Subject: Earthing clamp with coiled cable for drum filling

Hello,

We supply filling stations where flammable solvents are poured and pumped between drums and small movable containers. Static has to be led away before it can spark. We need a hand-held earthing clamp on a coiled green-yellow cable, about 6,000 a year. It should be a middle-priced product: sturdy trade equipment, but not a luxury.

The operator puts it on with one gloved hand. It must close by itself when let go, with at least 30 N at the tip of the jaws. Opening it fully should take no more than 90 N at the ends of the handles, and a rough squeeze of 150 N must do no harm. It goes on sheet edges, drum rims, rolled beads and bars up to 20 mm thick. Most drums are painted, and we want less than 1 ohm from the container's metal to the earth point.

Clamps get knocked off. The operator must therefore be able to lock it by hand, without tools, on whatever it is holding, so that the jaws press with at least 400 N.

The clamp should be no longer than 190 mm and weigh no more than 0.65 kg without its cable. The cable must reach 2 m, draw back after use and stand a pull of 100 N. Our earth points have M6 bolts. Our spare cables have a ring lug for an M8 screw at the clamp end, and we want to change them on site.

It lives in rain, solvent splashes and regular washing down.

Production will go to a general metalware contractor with machining, welding, moulding, casting, presswork, sheet and wire work, heat treatment and finishing. He buys standard hardware, cable and electrical parts from the trade.

Please send us a proposal.

Regards,
Purchasing, filling equipment

# The design

## Two grips, not one

The brief asks for a light grip that closes by itself and a heavy one that stays. One spring cannot give both. With the jaw tips 73 mm from the pivot and the handle ends 99 mm from it, 400 N at the jaws means 400 × 73 / 99 = 295 N at the handles before anything moves. The limit is 90 N.

A plain screw clamp gives the force, but an M8 screw needs 16 turns to cross 20 mm, and the other hand has to hold the clamp meanwhile. A cam lock is quick, but its stroke is a few millimetres, so it needs resetting between sheet and bar.

So a torsion spring closes two levers, and a wing nut on a screw then locks them at any thickness. The screw stands 29 mm ahead of the pivot and pulls the jaws together. Further forward it would gain force but take room from the work.

## The spring sets the width

The spring is 4.2 mm stainless wire, 25 mm mean diameter, 5.4 turns, at about 106 Nmm per degree. Wound up 35 degrees at assembly, it gives 106 × 35 / 73 = 51 N at the shut jaws. Opening adds 23 degrees: 106 × 58 / 99 = 62 N at the handle ends. The wire then sees 6,150 Nmm / 7.27 mm³ = 850 MPa, and 970 MPa on the inside of the coil, against a strength of 1,550 MPa.

The coil is 28 mm long. Around it come two pairs of 2 mm ears with 0.4 mm between them on each side, which makes the levers 38 mm wide.

## Levers folded from strip

At 2 Nm, a firm turn of the fingers, the screw pulls with about 1,700 N at a friction of 0.10. That bends each lever with about 30 Nm beside the screw. A flat 38 × 2 mm strip has a section modulus of 25 mm³ and would see 1,200 MPa. Folded into a channel with walls about 10 mm high it has some 90 mm³, so about 330 MPa, with an estimated 660 MPa locally beside the screw's slot. Soft 304 yields at 210 MPa and would still bend. The levers are therefore 420 stainless, formed soft and hardened to 48 HRC, with a yield of about 1,300 MPa. Each weighs about 150 g. A flat bar of the same modulus would be 3.8 mm thick, weigh about 190 g and still need ears for the pivot.

Both channels are equally wide, so the upper ears are pressed inward by 2.4 mm to pass inside the lower ones. The flat of this step runs out to 16.1 mm from the pivot, where the flanks of the ears cross, so the ears stay clear through the whole swing.

A shouldered rivet is the pivot. Its 5 mm tail is rolled over against one lower ear only, so the joint is held without pinching the moving ears.

## Locking on a lever that tilts

The spindle is M8 studding, the size that the spare cables' lugs fit. It is fixed to the lower lever by two nuts. That back lies 10 degrees off square to the spindle, so a round pad is pressed into it, square to the nuts; otherwise they would bear on one edge.

The upper lever tilts 23 degrees against the spindle. A ball washer in a loose conical seat takes up the tilt, and the seat slides along the back over a slot.

Solvents and washing would carry paste away, and a dry thread and foot, at a friction of 0.2, would leave about 300 N at the jaws. The wing nut therefore has a bonded dry lubricant on its thread and foot. At a friction of up to 0.12, 2 Nm gives at least 1,460 N: 2,000 Nmm over 0.70 mm for the thread and 0.67 mm for the foot. With the jaws shut, the sloping back brings the line of push to about 23.5 mm from the pivot, the worst position. The jaws gain 1,460 × 23.5 / 73 = 470 N.

A full opening lifts the washer 12.2 mm. A spindle that ended flush with the wing nut's hub would let the wing come off after 23 mm, and the lock would be lost with it. The spindle therefore runs 22 mm past the hub, and a nylon-insert nut near its end stops the wing after 12.2 mm. The spindle's end is punched behind this nut, so the wing cannot drive it off.

## Biting through paint

Each jaw holds a hardened insert with three points, ground to 0.2 × 0.1 mm. The spring alone presses them with 48 N / 0.06 mm² = 800 MPa. The points stand 0.8 mm past the plane where the jaws meet and lie off centre, so two identical inserts mesh and bite thin sheet first. Beads and bars lie behind these points. Round recesses of 11.5 mm radius would leave bars under about 14 mm loose there, without a sure earth. The insert's two sides therefore have straight edges that run back to the spindle, each with eleven ground points that meet those of the other jaw when shut. A 20 mm bar lies about 50 mm from the pivot, on four points of each jaw at most. The spring presses them with 106 × 58 / 50 = 120 N, or 1,500 MPa on 0.08 mm². One M3 screw holds each insert, so worn points can be replaced.

## Earth path and cable

Current runs from the lower insert through the lever and thin nut to the lug. No joint is painted. The lug has its own washers and lock nut, so the cable can be changed without loosening the spindle, and the wing's pull does not pass through the lug.

The lug lies under the lower jaw. Its cable rises through a 37 × 14 mm window in the back, wide enough for the 13 mm lug to pass flat. Inside, a strap squeezes the jacket from 8.5 to 7.3 mm, or 14%, and takes the pull off the crimp.

The cable has 10 mm² of copper. Twenty-eight turns of 21 mm radius hold 28 × 2π × 21 = 3.7 m, so at 2 m the coil is only about half stretched.

## Making 6,000 a year

Levers and inserts justify press tools. 420 strip wants an inside bend of 1.5 thicknesses, so the levers bend at 3 mm. The lower lever's pivot holes are pierced after forming, to lie in line. The upper ears are trimmed after the step is pressed.

The rivet is cold headed, then annealed so that its tail rolls without splitting. The spring is coiled, stress relieved and preset. The wing nut is investment cast, which gives wings and grip ribs in one piece, then drilled, tapped and coated with the dry lubricant on thread and foot. Ball washer and seat are turned from 303 bar. The saddle is laser cut and formed. The acetal arbor that centres the coil is sawn from rod.

Studding, nuts, washers, screws, lugs, sleeves and coiled cable are bought.

## Order of assembly

1. Fix the insert in the lower lever, then the spindle with its two nuts.
2. Thread the cable through the window, bolt on its lug and screw down the saddle while the channel is open.
3. Lay in the spring with its arbor.
4. Press down the upper lever, already fitted with its insert, using a toggle clamp. Push the rivet through and roll its tail.
5. Add seat, ball washer and wing nut. Run the stop nut on to a gauge, 12.2 mm off the hub with the jaws shut, and punch the spindle's end behind it.

## Check against the brief

- **Length, 190 mm:** met, 168 mm.
- **Mass, 0.65 kg:** estimated at 0.56 kg; to be weighed.
- **Work up to 20 mm:** met for thickness; the points open 27 mm. Thin bars meet ground points all the way back to the spindle. The hold on thick bars and beads is to be tested: on a 20 mm bar the edges stand 23 degrees apart, so it slips out if the friction, points included, is under tan 11.5° = 0.20. The inserts' edges would then need a shallow hollow for thick bars.
- **Closing force, 30 N:** met narrowly by calculation. It is 48 N after play, but coiling scatter could bring a weak spring to about 31 N. Batches need testing.
- **Opening force, 90 N:** met by calculation, 62 N, or about 75 N with a strong spring.
- **One gloved hand:** to be tested. The handle ends stand 86 mm apart, which is wide for a small hand, and the wing must first be backed off, by almost 10 turns for a full opening. If small hands can't span them, the handles have to be bent closer together.
- **Squeeze of 150 N:** to be tested. The wing on its stop holds the lever just before the slot's end reaches the spindle. With the stop nut set over 0.6 mm too high, the slot's end gets there first and bends the spindle, with an estimated 360 MPa of its 600 MPa yield.
- **Locked force, 400 N:** 470 N from the screw by calculation; to be tested. A dry thread would miss it, so the bonded lubricant is to be tested for wear and after solvent and washing. If it doesn't last, the screw has to move forward.
- **Under 1 ohm:** to be tested. The copper adds under 0.01 ohm, so the contacts decide. Thick bars and beads rest on the points along the edges, which have to pierce their paint too, so painted ones are the doubtful case. Should they fail, these points must be ground sharper.
- **Cable reach, 2 m:** met, with 3.7 m in the coil; how well the bought coil draws back is to be tested.
- **Cable pull, 100 N:** to be tested.
- **M6 and M8 lugs:** met, with holes of 6.4 and 8.4 mm.
- **Cable changed on site:** to be tested. The lug comes off without loosening the spindle, but the strap has to be worked out from under a spring leg, and a spare cable needs its own guard sleeve. The window is 14 mm wide and the strap suits an 8.5 mm cable, so we need the lug width and diameter of your spares.
- **Rain, solvents and washing:** to be tested. 420 resists salt and acids less well than 304, so this stays open: levers or inserts that rust must change to a more resistant hardenable stainless steel.
- **Middle price:** not costed; parts, tools and assembly have to be priced for 6,000 a year before release.

One weak spot remains. Nothing limits the wing's torque, and pliers could yield the slot's edges from an estimated 3 to 4 Nm. Before release, the upper back must be stiffened there or the wing given a torque limit.

To the buyer: the tests of the jaws' hold, of the earth through paint and of the wing nut's lubricant hold up the release, since a failure of any of them can cost a drum its earth.

design.py (build123d, millimetres) builds the pieces and their assembly, and ends with product, the parts list, where each made piece names the folder of its shop programs. Its other words: bodies: what moves as one, the first standing still; joins: how the copies of a body hold; joints: a tree, each at 0 in the pose drawn; after: joints that move first; lifted: off the floor for this move; stops: copies that meet at the end of a range; springs: their two ends; cables: drawn only; order: each copy with the way it comes from, and how far; show: about six seconds of the product at work; set: formed after fitting; seat: steadied by a rider; yearly: how many are made in a year; spec: the ratings, loads, sizes and flows of such a product.

FILE: design.py
"""Spring earthing clamp with a locking wing nut and a coiled cable, lying on its side."""
from math import asin, atan2, cos, degrees, hypot, pi, radians, sin, sqrt, tan

from build123d import *


# Levers: x runs along the back from under the pivot to the handle, z rises from the back's outer face
SHEET, BEND_R, WIDTH = 2, 3, 38  # 420 strip bends at 1.5 thicknesses; as wide as the spring needs
SLOPE = 10  # of each back to the middle plane, jaws shut
OPENING = 23  # degrees
JAW, HANDLE = 70.5, 99
PIVOT_H, EAR_R, EAR_FLANK = 26, 14.5, 74
NOSE_H, THROAT_H, GRIP_H, TAIL_H = 6, 11, 12.8, 6.8  # heights of the wall
THROAT_R, GRIP_R, TAIL_R = 11, 16, 20
TAIL_TAPER, TAIL_RUNOUT = 13, 7  # lengths from the tip
STEP_R, STEP_H, STEP_ROUND = 16.5, SHEET + 0.4, 1  # the upper ears are pressed in to clear the lower ones, out past where their flanks cross; the step ends a thickness from the bend
PIVOT_HOLE, TAIL_HOLE = 8.2, 5.2  # the rivet's shoulder bears round the small hole of the far lower ear
SLOT_W, SLOT_FRONT, SLOT_REAR = 9.5, 4.7, 5.5  # with the wing's stop set too high, the slot's front end stops the lever on the spindle
PAD_R, PAD_SKIRT = 10, 6  # a round pad, pressed into the lower back, lies square to the spindle for its nuts
WINDOW_FROM, WINDOW_TO, WINDOW_W, WINDOW_R = -16, 21, 14, 6  # the cable's way into the channel; the lug passes it flat
FOLD = SHEET + BEND_R

# Jaw inserts, in the levers' coordinates
INSERT_T, INSERT_R, INSERT_W = 1.5, 2.5, WIDTH - 2 * SHEET - 0.8
INSERT_REAR, INSERT_SCREW = -42.5, -51  # the screw's head stays clear of the ball seat, which slides toward it as the jaws open
CHEEK_FOOT, CHEEK_NOSE = -69.4, -70.9
RIDGE_REAR, RIDGE_FOOT = -32.5, 10  # the cheeks' straight edges run back to the spindle
POINTS, POINT_PITCH, POINT_H = 12, 3, 0.8  # along each edge; the foremost is left as a plain land, on which the jaws shut
LIP_ROOT = -68
RELIEF_W, RELIEF_END = 1.8, -66
TEETH, TOOTH_PITCH, TOOTH_W, TOOTH_H, TOOTH_PROUD = 3, 12, 3.5, 2.5, 0.8  # the teeth mesh and stand proud of the cheeks, so they bite first
TOOTH_LAND, TOOTH_EDGE, TOOTH_BEVEL = 0.2, 0.1, 30  # ground to points that pierce paint
INSERT_FOLD = SHEET + INSERT_T + INSERT_R
NECK_W = INSERT_W - 2 * (INSERT_T + INSERT_R + RELIEF_W)

# Small fasteners, ISO metric M3
M3, M3_PITCH, M3_HOLE, M3_LENGTH, M3_SHORT = 3, 0.5, 3.4, 10, 5
M3_NUT, M3_WASHER = (5.5, 2.4, 1.6), (3.2, 7, 0.5)  # ISO 10511: flats, hexagon, collar; ISO 7089: bore, outside, thickness
CAP_D, CAP_H, CAP_KEY = 5.5, 3, 2.5  # ISO 4762
SUNK_D, SUNK_H, SINK_D, CROSS = 5.6, 1.5, 6, (3, 0.7)  # DIN 965 heads, flush in the lower back

# Pivot and spring
RIVET_HEAD, RIVET_HEAD_H, RIVET_RIM, RIVET_DIMPLE, RIVET_DIMPLE_H = 9.5, 2.2, 0.6, 2, 0.4
RIVET_D, RIVET_TAIL, RIVET_LEAD = 8, 5, 0.5  # the tail pilots the shank; it is rolled against the shoulder, so the ears are not pinched
RIVET_BORE, RIVET_BORE_DEPTH, ROLL_D, ROLL_H = 3.4, 1, 7.5, 1
ARBOR_D, ARBOR_MOUTH, ARBOR_L = 19, 11, 28.5
# EN 10270-3 wire, 1.4310 HS (1550 MPa): 51 N at the shut nose; fully open, 62 N at the handles
WIRE, SPRING_R, SPRING_PITCH, SPRING_TURNS, SPRING_LEG, PRELOAD = 4.2, 12.5, 4.4, 5, 60, 35

# Spindle: ISO metric M8 studding. An ISO 4032 and an ISO 4035 nut lock it to the pad; the lug has its own DIN 985 nut, ISO 7089 washer and DIN 127 washer
M8, M8_PITCH, M8_HOLE = 8, 1.25, 8.4
SPINDLE_X, SPINDLE_L, SPINDLE_END = -29, 112, 2  # a second DIN 985 nut stops the wing; the end stands out of it and is punched there
NUT_AF, NUT_H, THIN_NUT_H, LOCK_NUT = 13, 6.8, 4, (6, 2)  # lock nut: hexagon, collar
WASHER_D, WASHER_T, SPLIT_BORE, SPLIT_D, SPLIT_T, SPLIT_GAP = 16, 1.6, 8.4, 14.8, 2, 0.5
BALL_D, BALL_R, BALL_H, BALL_FACE = 17, 9.5, 9.7, 3.5  # the ball's centre lies BALL_H over the back and BALL_FACE over the flat face
SEAT_H, EDGE = 4, 0.3
SEAT_BORE = 13  # lets the seat tilt with the lever
HUB_D, HUB_H, HUB_ROUND, HUB_BLEND = 14, 23, 1.2, 1.5
WING_SPAN, WING_ROOT, WING_TIP, WING_CORNER = 48, (4, 21.3), (9, 20.5), 3  # root and tip: lower and upper edge
WING_T, WING_ROUND = 5, 1.2
RIBS, RIB_FIRST, RIB_PITCH, RIB_R, RIB_RISE, RIB_Z, RIB_L = 3, 13.5, 3.8, 1.6, 0.8, 14.3, 9.5

# Strain relief: two screws draw a strap onto the lower back; it squeezes the cable by 14%
SADDLE_X, SADDLE_W, SADDLE_T, SADDLE_SPAN, SADDLE_SCREWS, SADDLE_CORNER = 28, 10, 1.5, 27.5, 20.5, 2
ARCH_R, ARCH_ANGLE, ARCH_SIDE = 4.25, 85, 1.5
GUARD_L, GUARD_FLARE, GUARD_FOOT = 22, 2, 2  # a sleeve keeps the jacket off the edges of window and strap
ARCH_H = (ARCH_R + 2 * SADDLE_T) * (1 - cos(radians(ARCH_ANGLE))) + ARCH_SIDE * sin(radians(ARCH_ANGLE))
ARCH_FOOT = (ARCH_R + 2 * SADDLE_T) * sin(radians(ARCH_ANGLE)) + ARCH_SIDE * cos(radians(ARCH_ANGLE))

# Bought coiled cable, 10 mm2 and 4 m long, crimped into tube lugs for M8 and M6 bolts
CABLE_D = 8.5
CORE_D = 4.8
M6_HOLE = 6.4
PALM_W, PALM_T, PALM_TIP, PALM_R, PALM_END = 13, 2, 8, 4, 8.5
BARREL_D, BARREL_FROM, BARREL_TO = 6.8, 12.5, 21.5
SLEEVE_T, SLEEVE_TO, SLEEVE_FLARE = 0.4, 36.5, 3
COIL_R, COIL_TURNS = 21, 28
COIL_LINE = [(82, 176), (118, 190), (155, 181), (181, 156), (195, 123), (193, 86), (169, 56), (144, 30)]  # inside of the coil's bend
COIL_FAN = [132, 118, 85, 46, 9, -26, -46, -58]  # the way the turns point there
FREE_LUG_AT, FREE_LUG_ANGLE = (-92, 84), 32
# Both tails sweep out of the coil at about its own radius, without a kink
FREE_TAIL = [(-45, 114.5, 5), (-15, 139, 12), (19, 169, 27), (44, 185, 43), (62, 186, 47.5), (76.5, 180, 41)]
CLAMP_TAIL = [(145, 25, 12.5), (150.5, 15.5, 6), (157.5, 4, 8), (159.5, -5.5, 17), (153, -11.5, 30.5), (133.5, -17, 39), (113, -19.5, 35), (90, -22, 26.5), (60, -24.5, 21)]

# Places. The pivot stands on the origin, the jaws point to -x and the wing to +y
MID = WIDTH / 2 + ROLL_H  # height of the clamp's middle over the floor
COS, SIN, TAN = cos(radians(SLOPE)), sin(radians(SLOPE)), tan(radians(SLOPE))
PIVOT = Pos(0, 0, MID)
LOWER = PIVOT * Rot(Z=-SLOPE) * Rot(X=-90) * Pos(Z=-PIVOT_H)
UPPER = PIVOT * Rot(Z=SLOPE) * Rot(X=90) * Pos(Z=-PIVOT_H)
SPINDLE = PIVOT * Pos(X=SPINDLE_X) * Rot(X=-90)


def spindle_height(over, opened=0):
    """How far from the middle plane the spindle's axis is that much over a back."""
    slope = radians(SLOPE - opened)
    return (PIVOT_H + over + SPINDLE_X * sin(slope)) / cos(slope)


def spindle_station(over, opened=0):
    """The x on a lever at which the spindle's axis is that much over its back."""
    slope = radians(SLOPE - opened)
    return (SPINDLE_X + (PIVOT_H + over) * sin(slope)) / cos(slope)


def bite(x):
    """Height of the middle plane over a back, where the jaws meet."""
    return PIVOT_H + x * TAN


BACK_W = WIDTH - 2 * FOLD  # the flat between the bends
SLOT_FROM, SLOT_TO = spindle_station(0, OPENING) - SLOT_FRONT, spindle_station(0) + SLOT_REAR
LIP_L = (bite(LIP_ROOT) - INSERT_FOLD) * COS + TOOTH_PROUD
LIP = Plane((LIP_ROOT, 0, INSERT_FOLD), (0, 1, 0), (COS, 0, SIN)).offset(-INSERT_R)  # its inner face
WING_Z = spindle_height(BALL_H) - BALL_FACE
PAD = SPINDLE * Pos(Z=PAD_R * TAN - spindle_height(0))  # its outer face, which runs out into the back at the front
PAD_IN_LEVER = LOWER.inverse() * PAD
CLAMP_LUG = PAD * Pos(Z=-THIN_NUT_H - PALM_T)
SADDLE = LOWER * Pos(SADDLE_X, 0, SHEET)
FREE_LUG = Pos(*FREE_LUG_AT, CABLE_D / 2 + SLEEVE_T - BARREL_D / 2) * Rot(Z=FREE_LUG_ANGLE)
BALL = SPINDLE * Pos(Z=spindle_height(BALL_H))
SEAT_MOUTH = 2 * (BALL_R * sqrt(2) - BALL_H + SEAT_H)
BALL_LIFT = spindle_height(BALL_H, OPENING) - spindle_height(BALL_H)  # the wing's travel for a full opening
STOP_Z = WING_Z + HUB_H + BALL_LIFT  # where a nut stops the wing
SADDLE_HOLES = [(SADDLE_X, side * SADDLE_SCREWS / 2) for side in (1, -1)]
SUNK_HOLES = [(INSERT_SCREW, 0), *SADDLE_HOLES]
ON_FLOOR = (Align.CENTER, Align.CENTER, Align.MIN)


def spot(place, x=0, y=0, z=0):
    return (place * Pos(x, y, z)).position


def wall_outline():
    """A lever's side wall, from the end of its bend up."""
    slant = tan(radians(EAR_FLANK))
    apex = PIVOT_H + EAR_R / cos(radians(EAR_FLANK))
    corners = [((THROAT_H - apex) / slant, THROAT_H, THROAT_R), (0, apex, EAR_R), ((apex - GRIP_H) / slant, GRIP_H, GRIP_R), (HANDLE - TAIL_TAPER, TAIL_H, TAIL_R)]
    with BuildSketch() as wall:
        Polygon((HANDLE - TAIL_RUNOUT, FOLD), *[c[:2] for c in corners[::-1]], (-JAW, NOSE_H), (-JAW, FOLD), align=None)
        for x, z, radius in corners:
            fillet(wall.vertices().sort_by_distance((x, z))[0], radius)
    return wall.sketch


def trough(width, sheet, radius):
    """Half the section of a back, with the bend at its side."""
    fold = sheet + radius
    with BuildSketch() as section:
        with Locations((width / 2 - fold, fold)):
            Circle(fold)
            Circle(radius, mode=Mode.SUBTRACT)
            Rectangle(fold, fold, align=(Align.MIN, Align.MAX), mode=Mode.INTERSECT)
        Rectangle(width / 2 - fold, sheet, align=Align.MIN)
    return section.sketch


def ear_step():
    """The round step that is pressed into a wall."""
    rim = STEP_R + STEP_H
    with BuildPart() as step:
        with BuildSketch(Plane.XZ) as section:
            Polygon((0, -SHEET / 2), (rim + 1, -SHEET / 2), (rim + 1, 0), (rim, 0), (STEP_R, STEP_H), (0, STEP_H), align=None)
            fillet(section.vertices().filter_by_position(Axis.X, STEP_R, rim), STEP_ROUND)
        revolve(axis=Axis.Z)
    return step.part


def pad(depth):
    """What lies under the pad's outer face, or under a face that deep in the sheet."""
    rim = PAD_R + depth * tan(pi / 8)
    with BuildPart() as dome:
        with BuildSketch(Plane.XZ) as section:
            Polygon((0, depth - PAD_SKIRT), (rim + PAD_SKIRT, depth - PAD_SKIRT), (rim, depth), (0, depth), align=None)
            fillet(section.vertices().sort_by_distance((rim, depth))[0], BEND_R + depth)
        revolve(axis=Axis.Z)
    return PAD_IN_LEVER * dome.part


def channel(stepped):
    """What both levers share: the back and two walls with ears."""
    side = Plane.XZ.offset(-WIDTH / 2)
    ear = side.location * Pos(0, PIVOT_H)
    outline, step = wall_outline(), ear_step()
    with BuildPart() as lever:
        with BuildSketch(side):
            add(outline)
        extrude(amount=SHEET)
        if stepped:
            add(ear * Pos(Z=SHEET) * step)
            add(ear * step, mode=Mode.SUBTRACT)
            with BuildSketch(side):
                add(outline)
            extrude(amount=WIDTH, mode=Mode.INTERSECT)
        with BuildSketch(Plane.YZ.offset(-JAW)):
            add(trough(WIDTH, SHEET, BEND_R))
        extrude(amount=JAW + HANDLE)
        # At the handle's tip the edge runs out through the bend: square to the sheet where it is cut flat, else as trimmed after forming
        centre = Vector(HANDLE - TAIL_RUNOUT, BACK_W / 2, FOLD)
        if stepped:
            quarter = Face.make_rect(2 * FOLD, 2 * FOLD, Plane(centre + (0, FOLD, FOLD), (0, 1, 0), (1, 0, 0)))
            add(Solid.extrude_linear_with_rotation(quarter, centre, (TAIL_RUNOUT, 0, 0), -90), mode=Mode.SUBTRACT)
        else:
            for plane, low, high in ((Plane.XZ, SHEET, FOLD), (Plane.XY, BACK_W / 2, WIDTH / 2)):
                with BuildSketch(plane):
                    Polygon((HANDLE, low), (HANDLE, high), (centre.X, high), align=None)
                extrude(amount=WIDTH, both=True, mode=Mode.SUBTRACT)
        mirror(about=Plane.XZ)
    return lever.part


def make_lower_lever():
    body, raised, recess = channel(stepped=False), split(pad(SHEET), Plane.XY.offset(SHEET / 2)), pad(0)
    with BuildPart() as lever:
        add([body, raised])
        add(recess, mode=Mode.SUBTRACT)
        with Locations(PAD_IN_LEVER):
            Hole(M8_HOLE / 2)
        with BuildSketch():
            with Locations(((WINDOW_FROM + WINDOW_TO) / 2, 0)):
                RectangleRounded(WINDOW_TO - WINDOW_FROM, WINDOW_W, WINDOW_R)
        extrude(amount=PIVOT_H, mode=Mode.SUBTRACT)
        for hole, way in ((PIVOT_HOLE, 90), (TAIL_HOLE, -90)):
            with Locations((0, 0, PIVOT_H)):
                Cylinder(hole / 2, WIDTH, rotation=(way, 0, 0), align=ON_FLOOR, mode=Mode.SUBTRACT)
        with Locations(*[Pos(*hole) * Rot(X=180) for hole in SUNK_HOLES]):
            CounterSinkHole(M3_HOLE / 2, SINK_D / 2, depth=SHEET, counter_sink_angle=90)
    return lever.part


def make_upper_lever():
    body = channel(stepped=True)
    with BuildPart() as lever:
        add(body)
        with BuildSketch():
            with Locations(((SLOT_FROM + SLOT_TO) / 2, 0)):
                SlotOverall(SLOT_TO - SLOT_FROM, SLOT_W)
            with Locations((INSERT_SCREW, 0)):
                Circle(M3_HOLE / 2)
        extrude(amount=SHEET, mode=Mode.SUBTRACT)
        with Locations(Pos(Z=PIVOT_H) * Rot(X=90)):
            Hole(PIVOT_HOLE / 2)
    return lever.part


def cheek_outline():
    """An insert's side, from the end of its bend up: nose and straight edge, with points that meet the other jaw's."""
    crests = [RIDGE_REAR - (k + 0.5) * POINT_PITCH for k in range(POINTS)]
    shape = ((POINT_PITCH / 2, POINT_H), (TOOTH_LAND / 2, 0), (-TOOTH_LAND / 2, 0))
    ridge = [(x + along, bite(x + along) - drop) for x in crests for along, drop in shape]
    with BuildSketch() as cheek:
        Polygon((INSERT_REAR, INSERT_FOLD), (RIDGE_REAR, RIDGE_FOOT), *ridge, (CHEEK_NOSE, bite(CHEEK_NOSE)), (CHEEK_FOOT, INSERT_FOLD), align=None)
    return cheek.sketch


def lip_outline():
    """An insert's toothed lip, from the end of its bend up. The teeth lie half their width off centre, so two like inserts mesh."""
    root = LIP_L - TOOTH_H
    with BuildSketch() as lip:
        Rectangle(INSERT_W, root, align=(Align.CENTER, Align.MIN))
        with Locations((TOOTH_W / 2, root)), GridLocations(TOOTH_PITCH, 0, TEETH, 1):
            Polygon((-TOOTH_W / 2, 0), (TOOTH_W / 2, 0), (TOOTH_LAND / 2, TOOTH_H), (-TOOTH_LAND / 2, TOOTH_H), align=None)
    return lip.sketch


def make_jaw_insert():
    cheek, lip = cheek_outline(), lip_outline()
    ground, steep = RIDGE_REAR - (POINTS - 1) * POINT_PITCH, 1 / tan(radians(TOOTH_BEVEL))
    lip_bend = Axis((LIP_ROOT, 0, INSERT_FOLD), (0, 1, 0))
    with BuildPart() as insert:
        with BuildSketch(Plane.YZ.offset(CHEEK_FOOT)):
            with Locations((0, SHEET)):
                add(trough(INSERT_W, INSERT_T, INSERT_R))
        extrude(amount=INSERT_REAR - CHEEK_FOOT)
        with BuildSketch(Plane.XZ.offset(-INSERT_W / 2)):
            add(cheek)
        extrude(amount=INSERT_T)
        with BuildSketch(Plane((ground, 0, bite(ground)), (0, 1, 0), (COS, 0, SIN))):  # the edge's points are ground from outside
            with Locations((INSERT_W / 2 - INSERT_T, TOOTH_EDGE * steep)):
                Polygon((0, 0), (2 * INSERT_T, -2 * INSERT_T * steep), (2 * INSERT_T, 0), align=None)
        extrude(amount=POINTS * POINT_PITCH, mode=Mode.SUBTRACT)
        with BuildSketch(Plane.XY.offset(SHEET)):  # relief between the two bends
            with Locations((RELIEF_END, (NECK_W + RELIEF_W) / 2)):
                SlotOverall(INSERT_W, RELIEF_W, align=(Align.MAX, Align.CENTER))
            with Locations((LIP_ROOT, 0)):
                Rectangle(INSERT_W, NECK_W, align=(Align.MAX, Align.CENTER))
        extrude(amount=INSERT_T, mode=Mode.SUBTRACT)
        mirror(about=Plane.XZ)
        with Locations((INSERT_SCREW, 0, INSERT_FOLD)):
            Hole(M3_HOLE / 2)
        with BuildSketch(Plane.YZ.offset(LIP_ROOT)):
            with Locations((0, SHEET + INSERT_T / 2)):
                Rectangle(NECK_W, INSERT_T)
        revolve(axis=lip_bend, revolution_arc=90 - SLOPE)
        with BuildSketch(LIP):
            add(lip)
        extrude(amount=-INSERT_T)
        split(bisect_by=Plane(LIP.location * Pos(0, LIP_L, -TOOTH_EDGE) * Rot(X=TOOTH_BEVEL)))
    return insert.part


def rivet_dome():
    return TangentArc((RIVET_DIMPLE / 2, RIVET_HEAD_H), (RIVET_HEAD / 2, RIVET_RIM), tangent=(1, 0))


def rivet_shank(length):
    """From the tail's end over the shoulder to the head."""
    r, shoulder = RIVET_D / 2, SHEET - WIDTH
    return [(RIVET_TAIL / 2, -length), (RIVET_TAIL / 2, shoulder), (r - RIVET_LEAD, shoulder), (r, shoulder + 2 * RIVET_LEAD), (r, 0)]


def rivet_blank(length):
    """Head and shouldered shank, with the hollow in the tail."""
    dome, floor = rivet_dome(), RIVET_BORE_DEPTH - WIDTH
    with BuildPart() as rivet:
        with BuildSketch(Plane.XZ):
            with BuildLine():
                add(dome)
                Polyline(dome @ 0, (0, RIVET_HEAD_H - RIVET_DIMPLE_H), (0, floor), (RIVET_BORE / 2, floor), (RIVET_BORE / 2, -length),
                         *rivet_shank(length), (RIVET_HEAD / 2, 0), dome @ 1)
            make_face()
        revolve(axis=Axis.Z)
    return rivet.part


def make_rivet():
    shank = rivet_blank(WIDTH)
    with BuildPart() as rivet:
        add(shank)
        with BuildSketch(Plane.XY.offset(-WIDTH)):  # the tail as rolled over
            Circle(ROLL_D / 2)
            Circle(RIVET_BORE / 2, mode=Mode.SUBTRACT)
        extrude(amount=-ROLL_H)
        fillet(rivet.edges().group_by(Axis.Z)[0], 0.8 * ROLL_H)
    return rivet.part


def make_spring_arbor():
    with BuildPart() as arbor:
        Cylinder(ARBOR_D / 2, ARBOR_L)
        with Locations(*[Rot(X=end) * Pos(Z=ARBOR_L / 2) for end in (0, 180)]):
            CounterSinkHole(PIVOT_HOLE / 2, ARBOR_MOUTH / 2, counter_sink_angle=90)
    return arbor.part


def spring_line():
    """The wire's centre line about the pivot (lower leg, coil, upper leg), and the coil's degrees. Each leg's end bears on a back."""
    outside = SPRING_R + WIRE / 2
    spread = SLOPE + degrees(asin((PIVOT_H - SHEET) / hypot(SPRING_LEG, outside)) - atan2(outside, SPRING_LEG))
    wrap = 360 * SPRING_TURNS + 180 - 2 * spread
    height = SPRING_PITCH * wrap / 360
    coil = Rot(Z=-90 - spread) * Edge.make_helix(SPRING_PITCH, height, SPRING_R, center=(0, 0, -height / 2), lefthand=True)
    lower, upper = (Vector(SPRING_LEG, 0).rotate(Axis.Z, side * spread) for side in (-1, 1))
    return Edge.make_line(coil @ 0 + lower, coil @ 0), coil, Edge.make_line(coil @ 1, coil @ 1 + upper), wrap


def make_spring():
    lower, coil, upper, _ = spring_line()
    with BuildPart() as spring:
        for run, way in ((lower, lower % 0), (coil, lower % 0), (upper, upper % 0)):
            with BuildSketch(Plane(run @ 0, z_dir=way)):
                Circle(WIRE / 2)
            sweep(path=run, is_frenet=True)
    return spring.part


def make_spindle():
    """From z = 0 down."""
    with BuildPart() as spindle:
        add(make_shank(M8, SPINDLE_L))
    return spindle.part


def make_ball_washer():
    """About the ball's centre."""
    with BuildPart() as washer:
        with BuildSketch(Plane.XZ) as section:
            Circle(BALL_R)
            with Locations((M8_HOLE / 2, -BALL_FACE)):
                Rectangle((BALL_D - M8_HOLE) / 2, BALL_R, align=(Align.MIN, Align.MAX), mode=Mode.INTERSECT)
            chamfer(section.vertices().sort_by_distance((BALL_D / 2, -BALL_FACE))[0], EDGE)
        revolve(axis=Axis.Z)
    return washer.part

def make_ball_seat():
    """A ring with a 90 degree cone that the ball lies in."""
    with BuildPart() as seat:
        Cylinder(BALL_D / 2, SEAT_H, align=ON_FLOOR)
        chamfer(seat.edges().filter_by(GeomType.CIRCLE).sort_by(Axis.Z)[0], EDGE)
        with Locations((0, 0, SEAT_H)):
            CounterSinkHole(SEAT_BORE / 2, SEAT_MOUTH / 2, counter_sink_angle=90)
    return seat.part


def wing_casting():
    with BuildPart() as wing:
        with BuildSketch(Plane.XZ) as blade:
            Polygon((0, WING_ROOT[0]), (WING_SPAN / 2, WING_TIP[0]), (WING_SPAN / 2, WING_TIP[1]), (0, WING_ROOT[1]), align=None)
            fillet(blade.vertices().group_by(Axis.X)[-1], WING_CORNER)
        extrude(amount=WING_T / 2, both=True)
        fillet([e for e in wing.edges() if abs(e.center().Y) > 1 and e.center().X > 1], WING_ROUND)
        sunk = WING_T / 2 + RIB_RISE - RIB_R
        with BuildPart(mode=Mode.PRIVATE) as rib:
            Cylinder(RIB_R, RIB_L)
            fillet(rib.edges().filter_by(GeomType.CIRCLE), RIB_R - 0.1)
        with Locations(*[Pos(RIB_FIRST + k * RIB_PITCH, side * sunk, RIB_Z) for k in range(RIBS) for side in (1, -1)]):
            add(rib.part)
        mirror(about=Plane.YZ)
        blades = wing.part
        with BuildPart() as hub:
            Cylinder(HUB_D / 2, HUB_H, align=ON_FLOOR)
            fillet(hub.edges().sort_by(Axis.Z)[-1], HUB_ROUND)
        fillet(new_edges(blades, hub.part, combined=wing.part), HUB_BLEND)
    return wing.part


def make_wing_nut():
    casting = wing_casting()
    with BuildPart() as wing:
        add(casting)
        Hole(M8 / 2)
    return wing.part

def make_cable_saddle():
    """A strap that stands on z = 0 and arches over the x axis."""
    with BuildPart() as saddle:
        with BuildLine(Plane.YZ) as path:
            foot = Line((-SADDLE_SPAN / 2, SADDLE_T / 2), (-ARCH_FOOT, SADDLE_T / 2))
            run = foot
            for radius, angle, straight in ((SADDLE_T, ARCH_ANGLE, ARCH_SIDE), (ARCH_R, -2 * ARCH_ANGLE, ARCH_SIDE), (SADDLE_T, ARCH_ANGLE, foot.length)):
                bend = JernArc(run @ 1, run % 1, radius + SADDLE_T / 2, angle)
                run = Line(bend @ 1, bend @ 1 + (bend % 1) * straight)
        with BuildSketch(Plane.XZ.offset(SADDLE_SPAN / 2)):
            Rectangle(SADDLE_W, SADDLE_T, align=(Align.CENTER, Align.MIN))
        sweep(path=path.line)
        ends = saddle.edges().filter_by(Axis.Z).group_by(Axis.Y)
        fillet(ends[0] + ends[-1], SADDLE_CORNER)
        with GridLocations(0, SADDLE_SCREWS, 1, 2):
            Hole(M3 / 2)
    return saddle.part


def make_cable_guard():
    """A sleeve along x, as the strap squeezes it onto z = 0."""
    full = CABLE_D + 2 * SLEEVE_T
    rings = [(GUARD_L / 2, full, full, full / 2), (SADDLE_W / 2 + GUARD_FLARE, full, full, full / 2), (SADDLE_W / 2, 2 * ARCH_R, ARCH_H, GUARD_FOOT)]
    with BuildPart() as guard:
        for wall, mode in ((0, Mode.ADD), (SLEEVE_T, Mode.SUBTRACT)):
            for x, wide, high, foot in [(-x, *ring) for x, *ring in rings] + rings[::-1]:
                with BuildSketch(Plane.YZ.offset(x)) as section:
                    with Locations((0, high / 2)):
                        Rectangle(wide - 2 * wall, high - 2 * wall)
                    for end, radius in ((0, foot), (-1, wide / 2)):
                        fillet(section.vertices().group_by(Axis.Y)[end], radius - wall - 0.05)
            loft(ruled=True, mode=mode)
    return guard.part


def make_lug(hole):
    """Tube lug: the palm lies on z = 0 and the barrel points to +x."""
    with BuildPart() as lug:
        with BuildSketch() as palm:
            with Locations((-PALM_TIP, 0)):
                Rectangle(PALM_TIP + PALM_END, PALM_W, align=(Align.MIN, Align.CENTER))
            fillet(palm.vertices().group_by(Axis.X)[0], PALM_R)
            Circle(hole / 2, mode=Mode.SUBTRACT)
        extrude(amount=PALM_T)
        with BuildSketch(Plane.YZ.offset(PALM_END)):
            RectangleRounded(PALM_W, PALM_T, PALM_T / 5, align=(Align.CENTER, Align.MIN))
        with BuildSketch(Plane.YZ.offset(BARREL_FROM)):
            RectangleRounded(BARREL_D, BARREL_D, BARREL_D / 2 - 0.1, align=(Align.CENTER, Align.MIN))
        loft()
        with BuildSketch(Plane.YZ.offset(BARREL_FROM)):
            with Locations((0, BARREL_D / 2)):
                Circle(BARREL_D / 2)
                Circle(CORE_D / 2, mode=Mode.SUBTRACT)
        extrude(amount=BARREL_TO - BARREL_FROM)
    return lug.part


def make_sleeve():
    """As shrunk over barrel and jacket, along x."""
    bore = [(BARREL_FROM, BARREL_D / 2), (BARREL_TO - SLEEVE_FLARE, BARREL_D / 2), (BARREL_TO, CABLE_D / 2), (SLEEVE_TO, CABLE_D / 2)]
    with BuildPart() as sleeve:
        with BuildSketch():
            Polygon(*bore, *[(x, r + SLEEVE_T) for x, r in bore[::-1]], align=None)
        revolve(axis=Axis.X)
    return sleeve.part


def cable_run():
    """Points and directions of the cable from barrel to barrel: free tail, coil, tail to the clamp, strain relief."""
    inside = Edge.make_spline([Vector(*p, COIL_R + CABLE_D / 2) for p in COIL_LINE])
    coil = []
    for k in range(8 * COIL_TURNS + 1):
        along, turn = k / (8 * COIL_TURNS), radians(45 * k)
        place = along * (len(COIL_FAN) - 1)
        row = min(int(place), len(COIL_FAN) - 2)
        fan = COIL_FAN[row] + (place - row) * (COIL_FAN[row + 1] - COIL_FAN[row])
        coil.append(inside @ along + Vector(1 - cos(turn), 0, -sin(turn)).rotate(Axis.Z, fan) * COIL_R)
    free_end, clamp_end = ([spot(lug, x, 0, BARREL_D / 2) for x in (BARREL_TO, SLEEVE_TO)] for lug in (FREE_LUG, CLAMP_LUG))
    gripped = [spot(SADDLE, side * GUARD_L / 2, 0, CABLE_D / 2 + SLEEVE_T) for side in (1, 0, -1)]
    points = [Vector(p) for p in (*free_end, *FREE_TAIL, *coil, *CLAMP_TAIL, *gripped, *clamp_end[::-1])]
    chords = [(b - a).normalized() for a, b in zip(points, points[1:])]
    return [["lower", p, (a + b).normalized()] for p, a, b in zip(points, [chords[0], *chords], [*chords, chords[-1]])]


def make_nut(d, flats, height, collar=0):
    with BuildPart() as nut:
        with BuildSketch():
            RegularPolygon(flats / 2, 6, major_radius=False)
        extrude(amount=height)
        with BuildPart(mode=Mode.INTERSECT) as blank:
            Cylinder(0.58 * flats, height, align=ON_FLOOR)
            chamfer(blank.edges().filter_by(GeomType.CIRCLE), 0.08 * flats)
        if collar:
            with Locations((0, 0, height)):
                Cone(0.47 * flats, 0.4 * flats, collar, align=ON_FLOOR)
        Hole(d / 2)
    return nut.part


def make_washer(bore, outside, thickness):
    with BuildPart() as washer:
        Cylinder(outside / 2, thickness, align=ON_FLOOR)
        Hole(bore / 2)
    return washer.part


def make_lock_washer():
    """A split ring, as pressed flat."""
    ring = make_washer(SPLIT_BORE, SPLIT_D, SPLIT_T)
    with BuildPart() as washer:
        add(ring)
        with Locations((SPLIT_D / 2, 0, SPLIT_T / 2)):
            Box(SPLIT_D, SPLIT_GAP, 2 * SPLIT_T, rotation=(30, 0, 0), mode=Mode.SUBTRACT)
    return washer.part


def make_shank(d, length):
    """From z = 0 down."""
    with BuildPart() as shank:
        Cylinder(d / 2, length, align=(Align.CENTER, Align.CENTER, Align.MAX))
        chamfer(shank.edges().sort_by(Axis.Z)[0], 0.08 * d)
    return shank.part


def make_socket_screw(d, length, head, height, key, socket):
    shank = make_shank(d, length)
    with BuildPart() as screw:
        Cylinder(head / 2, height, align=ON_FLOOR)
        fillet(screw.edges().sort_by(Axis.Z)[-1], EDGE)
        with BuildSketch(Plane.XY.offset(height)):
            RegularPolygon(key / 2, 6, major_radius=False)
        extrude(amount=-socket, mode=Mode.SUBTRACT)
        add(shank)
    return screw.part


def make_sunk_screw(length):
    """Countersunk, with a cross recess; the head's top lies on z = 0."""
    shank, cone = make_shank(M3, length), (SUNK_D - M3) / 2
    with BuildPart() as screw:
        Cylinder(SUNK_D / 2, SUNK_H, align=(Align.CENTER, Align.CENTER, Align.MAX))
        chamfer(screw.edges().sort_by(Axis.Z)[0], cone)
        add(shank)
        with BuildSketch():
            with PolarLocations(0, 2, angular_range=180):
                Rectangle(*CROSS)
        extrude(amount=-cone, mode=Mode.SUBTRACT)
    return screw.part


if __name__ == "__main__":
    insert, sleeve, lock_nut = make_jaw_insert(), make_sleeve(), make_nut(M8, NUT_AF, *LOCK_NUT)
    small_nut, saddle_screw = make_nut(M3, *M3_NUT), make_sunk_screw(M3_SHORT)
    upper_screw = UPPER * Pos(INSERT_SCREW, 0, -M3_WASHER[2])
    assembly = Compound(children=[
        LOWER * make_lower_lever(),  # Lower lever-1
        UPPER * make_upper_lever(),  # Upper lever-1
        *[lever * insert for lever in (LOWER, UPPER)],  # Jaw insert
        LOWER * Pos(X=INSERT_SCREW) * Rot(X=180) * make_sunk_screw(M3_LENGTH),  # Sunk screw-1
        upper_screw * Rot(X=180) * make_socket_screw(M3, M3_LENGTH, CAP_D, CAP_H, CAP_KEY, CAP_H / 2),  # Insert screw-1
        upper_screw * make_washer(*M3_WASHER),  # Insert washer-1
        *[lever * Pos(INSERT_SCREW, 0, SHEET + INSERT_T) * small_nut for lever in (LOWER, UPPER)],  # Insert nut
        PIVOT * Pos(Z=WIDTH / 2) * make_rivet(),  # Rivet-1
        PIVOT * make_spring_arbor(),  # Spring arbor-1
        PIVOT * make_spring(),  # Spring-1
        SPINDLE * Pos(Z=STOP_Z + sum(LOCK_NUT) + SPINDLE_END) * make_spindle(),  # Spindle-1
        PAD * Pos(Z=SHEET) * make_nut(M8, NUT_AF, NUT_H),  # Inner nut-1
        PAD * Pos(Z=-THIN_NUT_H) * make_nut(M8, NUT_AF, THIN_NUT_H),  # Thin nut-1
        CLAMP_LUG * make_lug(M8_HOLE),  # Clamp lug-1
        CLAMP_LUG * Pos(Z=-WASHER_T) * make_washer(M8_HOLE, WASHER_D, WASHER_T),  # Lug washer-1
        CLAMP_LUG * Pos(Z=-WASHER_T - SPLIT_T) * make_lock_washer(),  # Lock washer-1
        *[place * lock_nut for place in (CLAMP_LUG * Pos(Z=-WASHER_T - SPLIT_T) * Rot(180, 0, 30), SPINDLE * Pos(Z=STOP_Z))],  # Lock nut
        UPPER * Pos(X=spindle_station(BALL_H)) * Rot(X=180) * make_ball_seat(),  # Ball seat-1
        BALL * make_ball_washer(),  # Ball washer-1
        SPINDLE * Pos(Z=WING_Z) * make_wing_nut(),  # Wing nut-1
        SADDLE * make_cable_guard(),  # Cable guard-1
        SADDLE * make_cable_saddle(),  # Cable saddle-1
        *[LOWER * Pos(*hole) * Rot(X=180) * saddle_screw for hole in SADDLE_HOLES],  # Saddle screw
        FREE_LUG * make_lug(M6_HOLE),  # Earth lug-1
        *[lug * Pos(Z=BARREL_D / 2) * sleeve for lug in (CLAMP_LUG, FREE_LUG)],  # Shrink sleeve
    ])

X, Y, Z = Vector(1, 0, 0), Vector(0, 1, 0), Vector(0, 0, 1)
LOWER_IN, UPPER_IN, TO_HANDLE = Plane(LOWER).z_dir, Plane(UPPER).z_dir, Plane(LOWER).x_dir
lower_leg, _, upper_leg, _ = spring_line()
STAINLESS = {"material": "stainless steel 304", "finish": "stainless steel"}
HARDENED = {"material": "stainless steel 420", "finish": "stainless steel"}
SHRUNK = {"material": "LDPE", "finish": "#e6d25a plastic", "grams": 0.3}
SUNK_THREAD = {"male": True, "d": M3, "pitch": M3_PITCH, "from": [0, 0, -SUNK_H]}
NUT_THREAD = {"male": False, "d": M8, "pitch": M8_PITCH, "from": [0, 0, 0]}
WING_OFF = 360 * BALL_LIFT / M8_PITCH  # backed off for a full opening, onto its stop

product = {
    "name": "Spring earthing clamp with locking wing and coiled cable",
    "yearly": 6000,
    "pieces": {
        "Lower lever": {"folder": "lower_lever", **HARDENED},
        "Upper lever": {"folder": "upper_lever", **HARDENED},
        "Jaw insert": {"folder": "jaw_insert", **HARDENED},
        "Rivet": {"folder": "rivet", "set": True, **STAINLESS},  # annealed after heading, so its tail rolls without splitting
        "Spring arbor": {"folder": "spring_arbor", "material": "acetal (POM)", "finish": "black plastic"},
        "Spring": {"folder": "spring", "material": "stainless spring steel 301", "finish": "stainless steel"},
        "Ball seat": {"folder": "ball_seat", "material": "stainless steel 303", "finish": "stainless steel"},
        "Ball washer": {"folder": "ball_washer", "material": "stainless steel 303", "finish": "stainless steel"},
        # Its thread and foot get a bonded dry lubricant
        "Wing nut": {"folder": "wing_nut", "material": "stainless steel 304", "finish": "matt stainless steel", "threads": [{**NUT_THREAD, "to": [0, 0, HUB_H]}]},
        "Cable saddle": {"folder": "cable_saddle", **STAINLESS},
        "Spindle": {"bought": f"ROD M8x{SPINDLE_L}", "material": "stainless steel 316", "finish": "stainless steel"},  # class A4-80
        "Inner nut": {"bought": "ISO4032 M8", **STAINLESS},
        "Thin nut": {"bought": "ISO4035 M8", **STAINLESS},
        "Lug washer": {"bought": "ISO7089 M8", **STAINLESS},
        "Lock washer": {"bought": "spring lock washer M8, DIN 127 B", "material": "stainless spring steel 301", "finish": "stainless steel"},
        "Lock nut": {"bought": "nylon-insert nut DIN 985 M8", **STAINLESS, "threads": [{**NUT_THREAD, "to": [0, 0, LOCK_NUT[0]]}]},
        "Insert screw": {"bought": f"ISO4762 M3x{M3_LENGTH}", "material": "stainless steel 304", "finish": "blackened steel"},
        "Insert washer": {"bought": "ISO7089 M3", **STAINLESS},
        "Insert nut": {"bought": "ISO10511 M3", **STAINLESS},
        "Sunk screw": {"bought": f"countersunk screw DIN 965 M3x{M3_LENGTH}", **STAINLESS, "threads": [{**SUNK_THREAD, "to": [0, 0, -M3_LENGTH]}]},
        "Saddle screw": {"bought": f"countersunk screw DIN 965 M3x{M3_SHORT}", **STAINLESS, "threads": [{**SUNK_THREAD, "to": [0, 0, -M3_SHORT]}]},
        "Clamp lug": {"bought": "tube cable lug 10 mm2, M8", "material": "copper, tinned", "finish": "tin", "grams": 4},
        "Earth lug": {"bought": "tube cable lug 10 mm2, M6", "material": "copper, tinned", "finish": "tin", "grams": 4},
        "Shrink sleeve": {"bought": "heat-shrink sleeve 12/4 x 24, green-yellow", **SHRUNK},
        "Cable guard": {"bought": f"heat-shrink sleeve 12/4 x {GUARD_L}, green-yellow", **SHRUNK},
    },
    "bodies": {
        "lower": ["Lower lever-1"],
        "upper": ["Upper lever-1", "Jaw insert-2", "Insert screw-1", "Insert washer-1", "Insert nut-2"],
        "wing": ["Wing nut-1"],
        "ball": ["Ball washer-1"],
        "seat": ["Ball seat-1"],
    },
    "joins": [
        ["Rivet-1", "Lower lever-1", "stake"],
        ["Shrink sleeve-1", "Clamp lug-1", "press"],  # shrunk on by heat
        ["Shrink sleeve-2", "Earth lug-1", "press"],  # shrunk on by heat
    ],
    "joints": [
        # The clamp is in the hand while the wing is turned
        {"name": "wing", "type": "screw", "on": "lower", "moves": "wing", "at": spot(SPINDLE, z=WING_Z), "axis": Y, "pitch": M8_PITCH, "range": [0, WING_OFF], "lifted": True},
        {"name": "ball", "type": "slide", "on": "lower", "moves": "ball", "at": spot(BALL), "axis": Y, "range": [0, BALL_LIFT], "after": {"wing": WING_OFF}},
        {"name": "seat", "type": "hinge", "on": "ball", "moves": "seat", "at": spot(BALL), "axis": -Z, "range": [0, OPENING], "after": {"wing": WING_OFF, "ball": BALL_LIFT}},
        {"name": "jaws", "type": "hinge", "on": "lower", "moves": "upper", "at": spot(PIVOT), "axis": -Z, "range": [0, OPENING], "after": {"wing": WING_OFF, "ball": BALL_LIFT, "seat": OPENING}},
    ],
    "stops": [
        {"joint": "jaws", "at": 0, "between": ["Jaw insert-2", "Jaw insert-1"]},
        {"joint": "jaws", "at": OPENING, "between": ["Upper lever-1", "Ball seat-1"]},
        {"joint": "ball", "at": 0, "between": ["Ball seat-1", "Upper lever-1"]},
        {"joint": "ball", "at": BALL_LIFT, "between": ["Ball washer-1", "Wing nut-1"]},
        {"joint": "wing", "at": 0, "between": ["Wing nut-1", "Ball washer-1"]},
        {"joint": "wing", "at": WING_OFF, "between": ["Wing nut-1", "Lock nut-2"]},
    ],
    "springs": [{"copy": "Spring-1", "from": ["lower", spot(PIVOT) + lower_leg @ 0], "to": ["upper", spot(PIVOT) + upper_leg @ 1]}],
    "cables": [{"d": CABLE_D, "finish": "#dcc03c plastic", "through": cable_run()}],  # its bared core is crimped in both barrels, and the saddle flattens its jacket
    "order": [
        {"put": ["Lower lever-1"]},
        {"put": ["Jaw insert-1"], "from": LOWER_IN, "travel": 20},
        {"put": ["Sunk screw-1"], "from": -LOWER_IN, "travel": 15},
        {"put": ["Insert nut-1"], "from": LOWER_IN, "travel": 20},
        {"group": "spindle", "steps": [{"put": ["Spindle-1"]}, {"put": ["Inner nut-1"], "from": -Y, "travel": 35}]},  # run on to a gauge
        {"put": ["@spindle"], "from": Y, "travel": 30},
        {"put": ["Thin nut-1"], "from": -Y, "travel": 25},
        {"group": "clamp end", "steps": [{"put": ["Clamp lug-1"]}, {"put": ["Shrink sleeve-1"], "from": X, "travel": 20}]},
        {"put": ["@clamp end"], "from": -Y, "travel": 25},  # first threaded through the window on its cable
        {"put": ["Lug washer-1"], "from": -Y, "travel": 25},
        {"put": ["Lock washer-1"], "from": -Y, "travel": 25},
        {"put": ["Lock nut-1"], "from": -Y, "travel": 25},
        {"put": ["Cable guard-1"], "from": LOWER_IN, "travel": 20},  # already shrunk on the cable
        {"put": ["Cable saddle-1"], "from": LOWER_IN, "travel": 20},
        {"put": ["Saddle screw-1", "Saddle screw-2"], "from": -LOWER_IN, "travel": 15},
        {"group": "spring", "steps": [{"put": ["Spring-1"]}, {"put": ["Spring arbor-1"], "from": Z, "travel": 30}]},
        {"put": ["@spring"], "from": Y, "travel": 70},
        {"group": "upper jaw", "steps": [
            {"put": ["Upper lever-1"]},
            {"put": ["Jaw insert-2"], "from": UPPER_IN, "travel": 20},
            {"put": ["Insert washer-1"], "from": -UPPER_IN, "travel": 10},
            {"put": ["Insert screw-1"], "from": -UPPER_IN, "travel": 15},
            {"put": ["Insert nut-2"], "from": UPPER_IN, "travel": 20}]},
        {"put": ["@upper jaw"], "from": Y, "travel": 70},  # a toggle clamp presses it home, which winds the spring up
        {"put": ["Rivet-1"], "from": Z, "travel": 45},
        {"put": ["Ball seat-1"], "from": Y, "travel": 55},
        {"put": ["Ball washer-1"], "from": Y, "travel": 55},
        {"put": ["Wing nut-1"], "from": Y, "travel": 48},
        {"put": ["Lock nut-2"], "from": Y, "travel": 15},  # run on to a gauge; the spindle's end is then punched behind it
        {"group": "free end", "steps": [{"put": ["Earth lug-1"]}, {"put": ["Shrink sleeve-2"], "from": Plane(FREE_LUG).x_dir, "travel": 20}]},
        {"put": ["@free end"], "from": Z, "travel": 20},
    ],
    "show": [
        {"move": {"wing": WING_OFF}, "seconds": 2},
        {"move": {"jaws": OPENING, "ball": BALL_LIFT, "seat": OPENING}, "seconds": 1},
        {"move": {"jaws": 0, "ball": 0, "seat": 0}, "seconds": 1},
        {"move": {"wing": 0}, "seconds": 2},
    ],
    "spec": {
        "mates": [["Spindle-1", "M8"]],
        "loads": [{"joint": "jaws", "newtons": 150}, {"joint": "wing", "newton_metres": 2}, {"on": "Cable saddle-1", "newtons": 100, "way": TO_HANDLE}],
    },
}
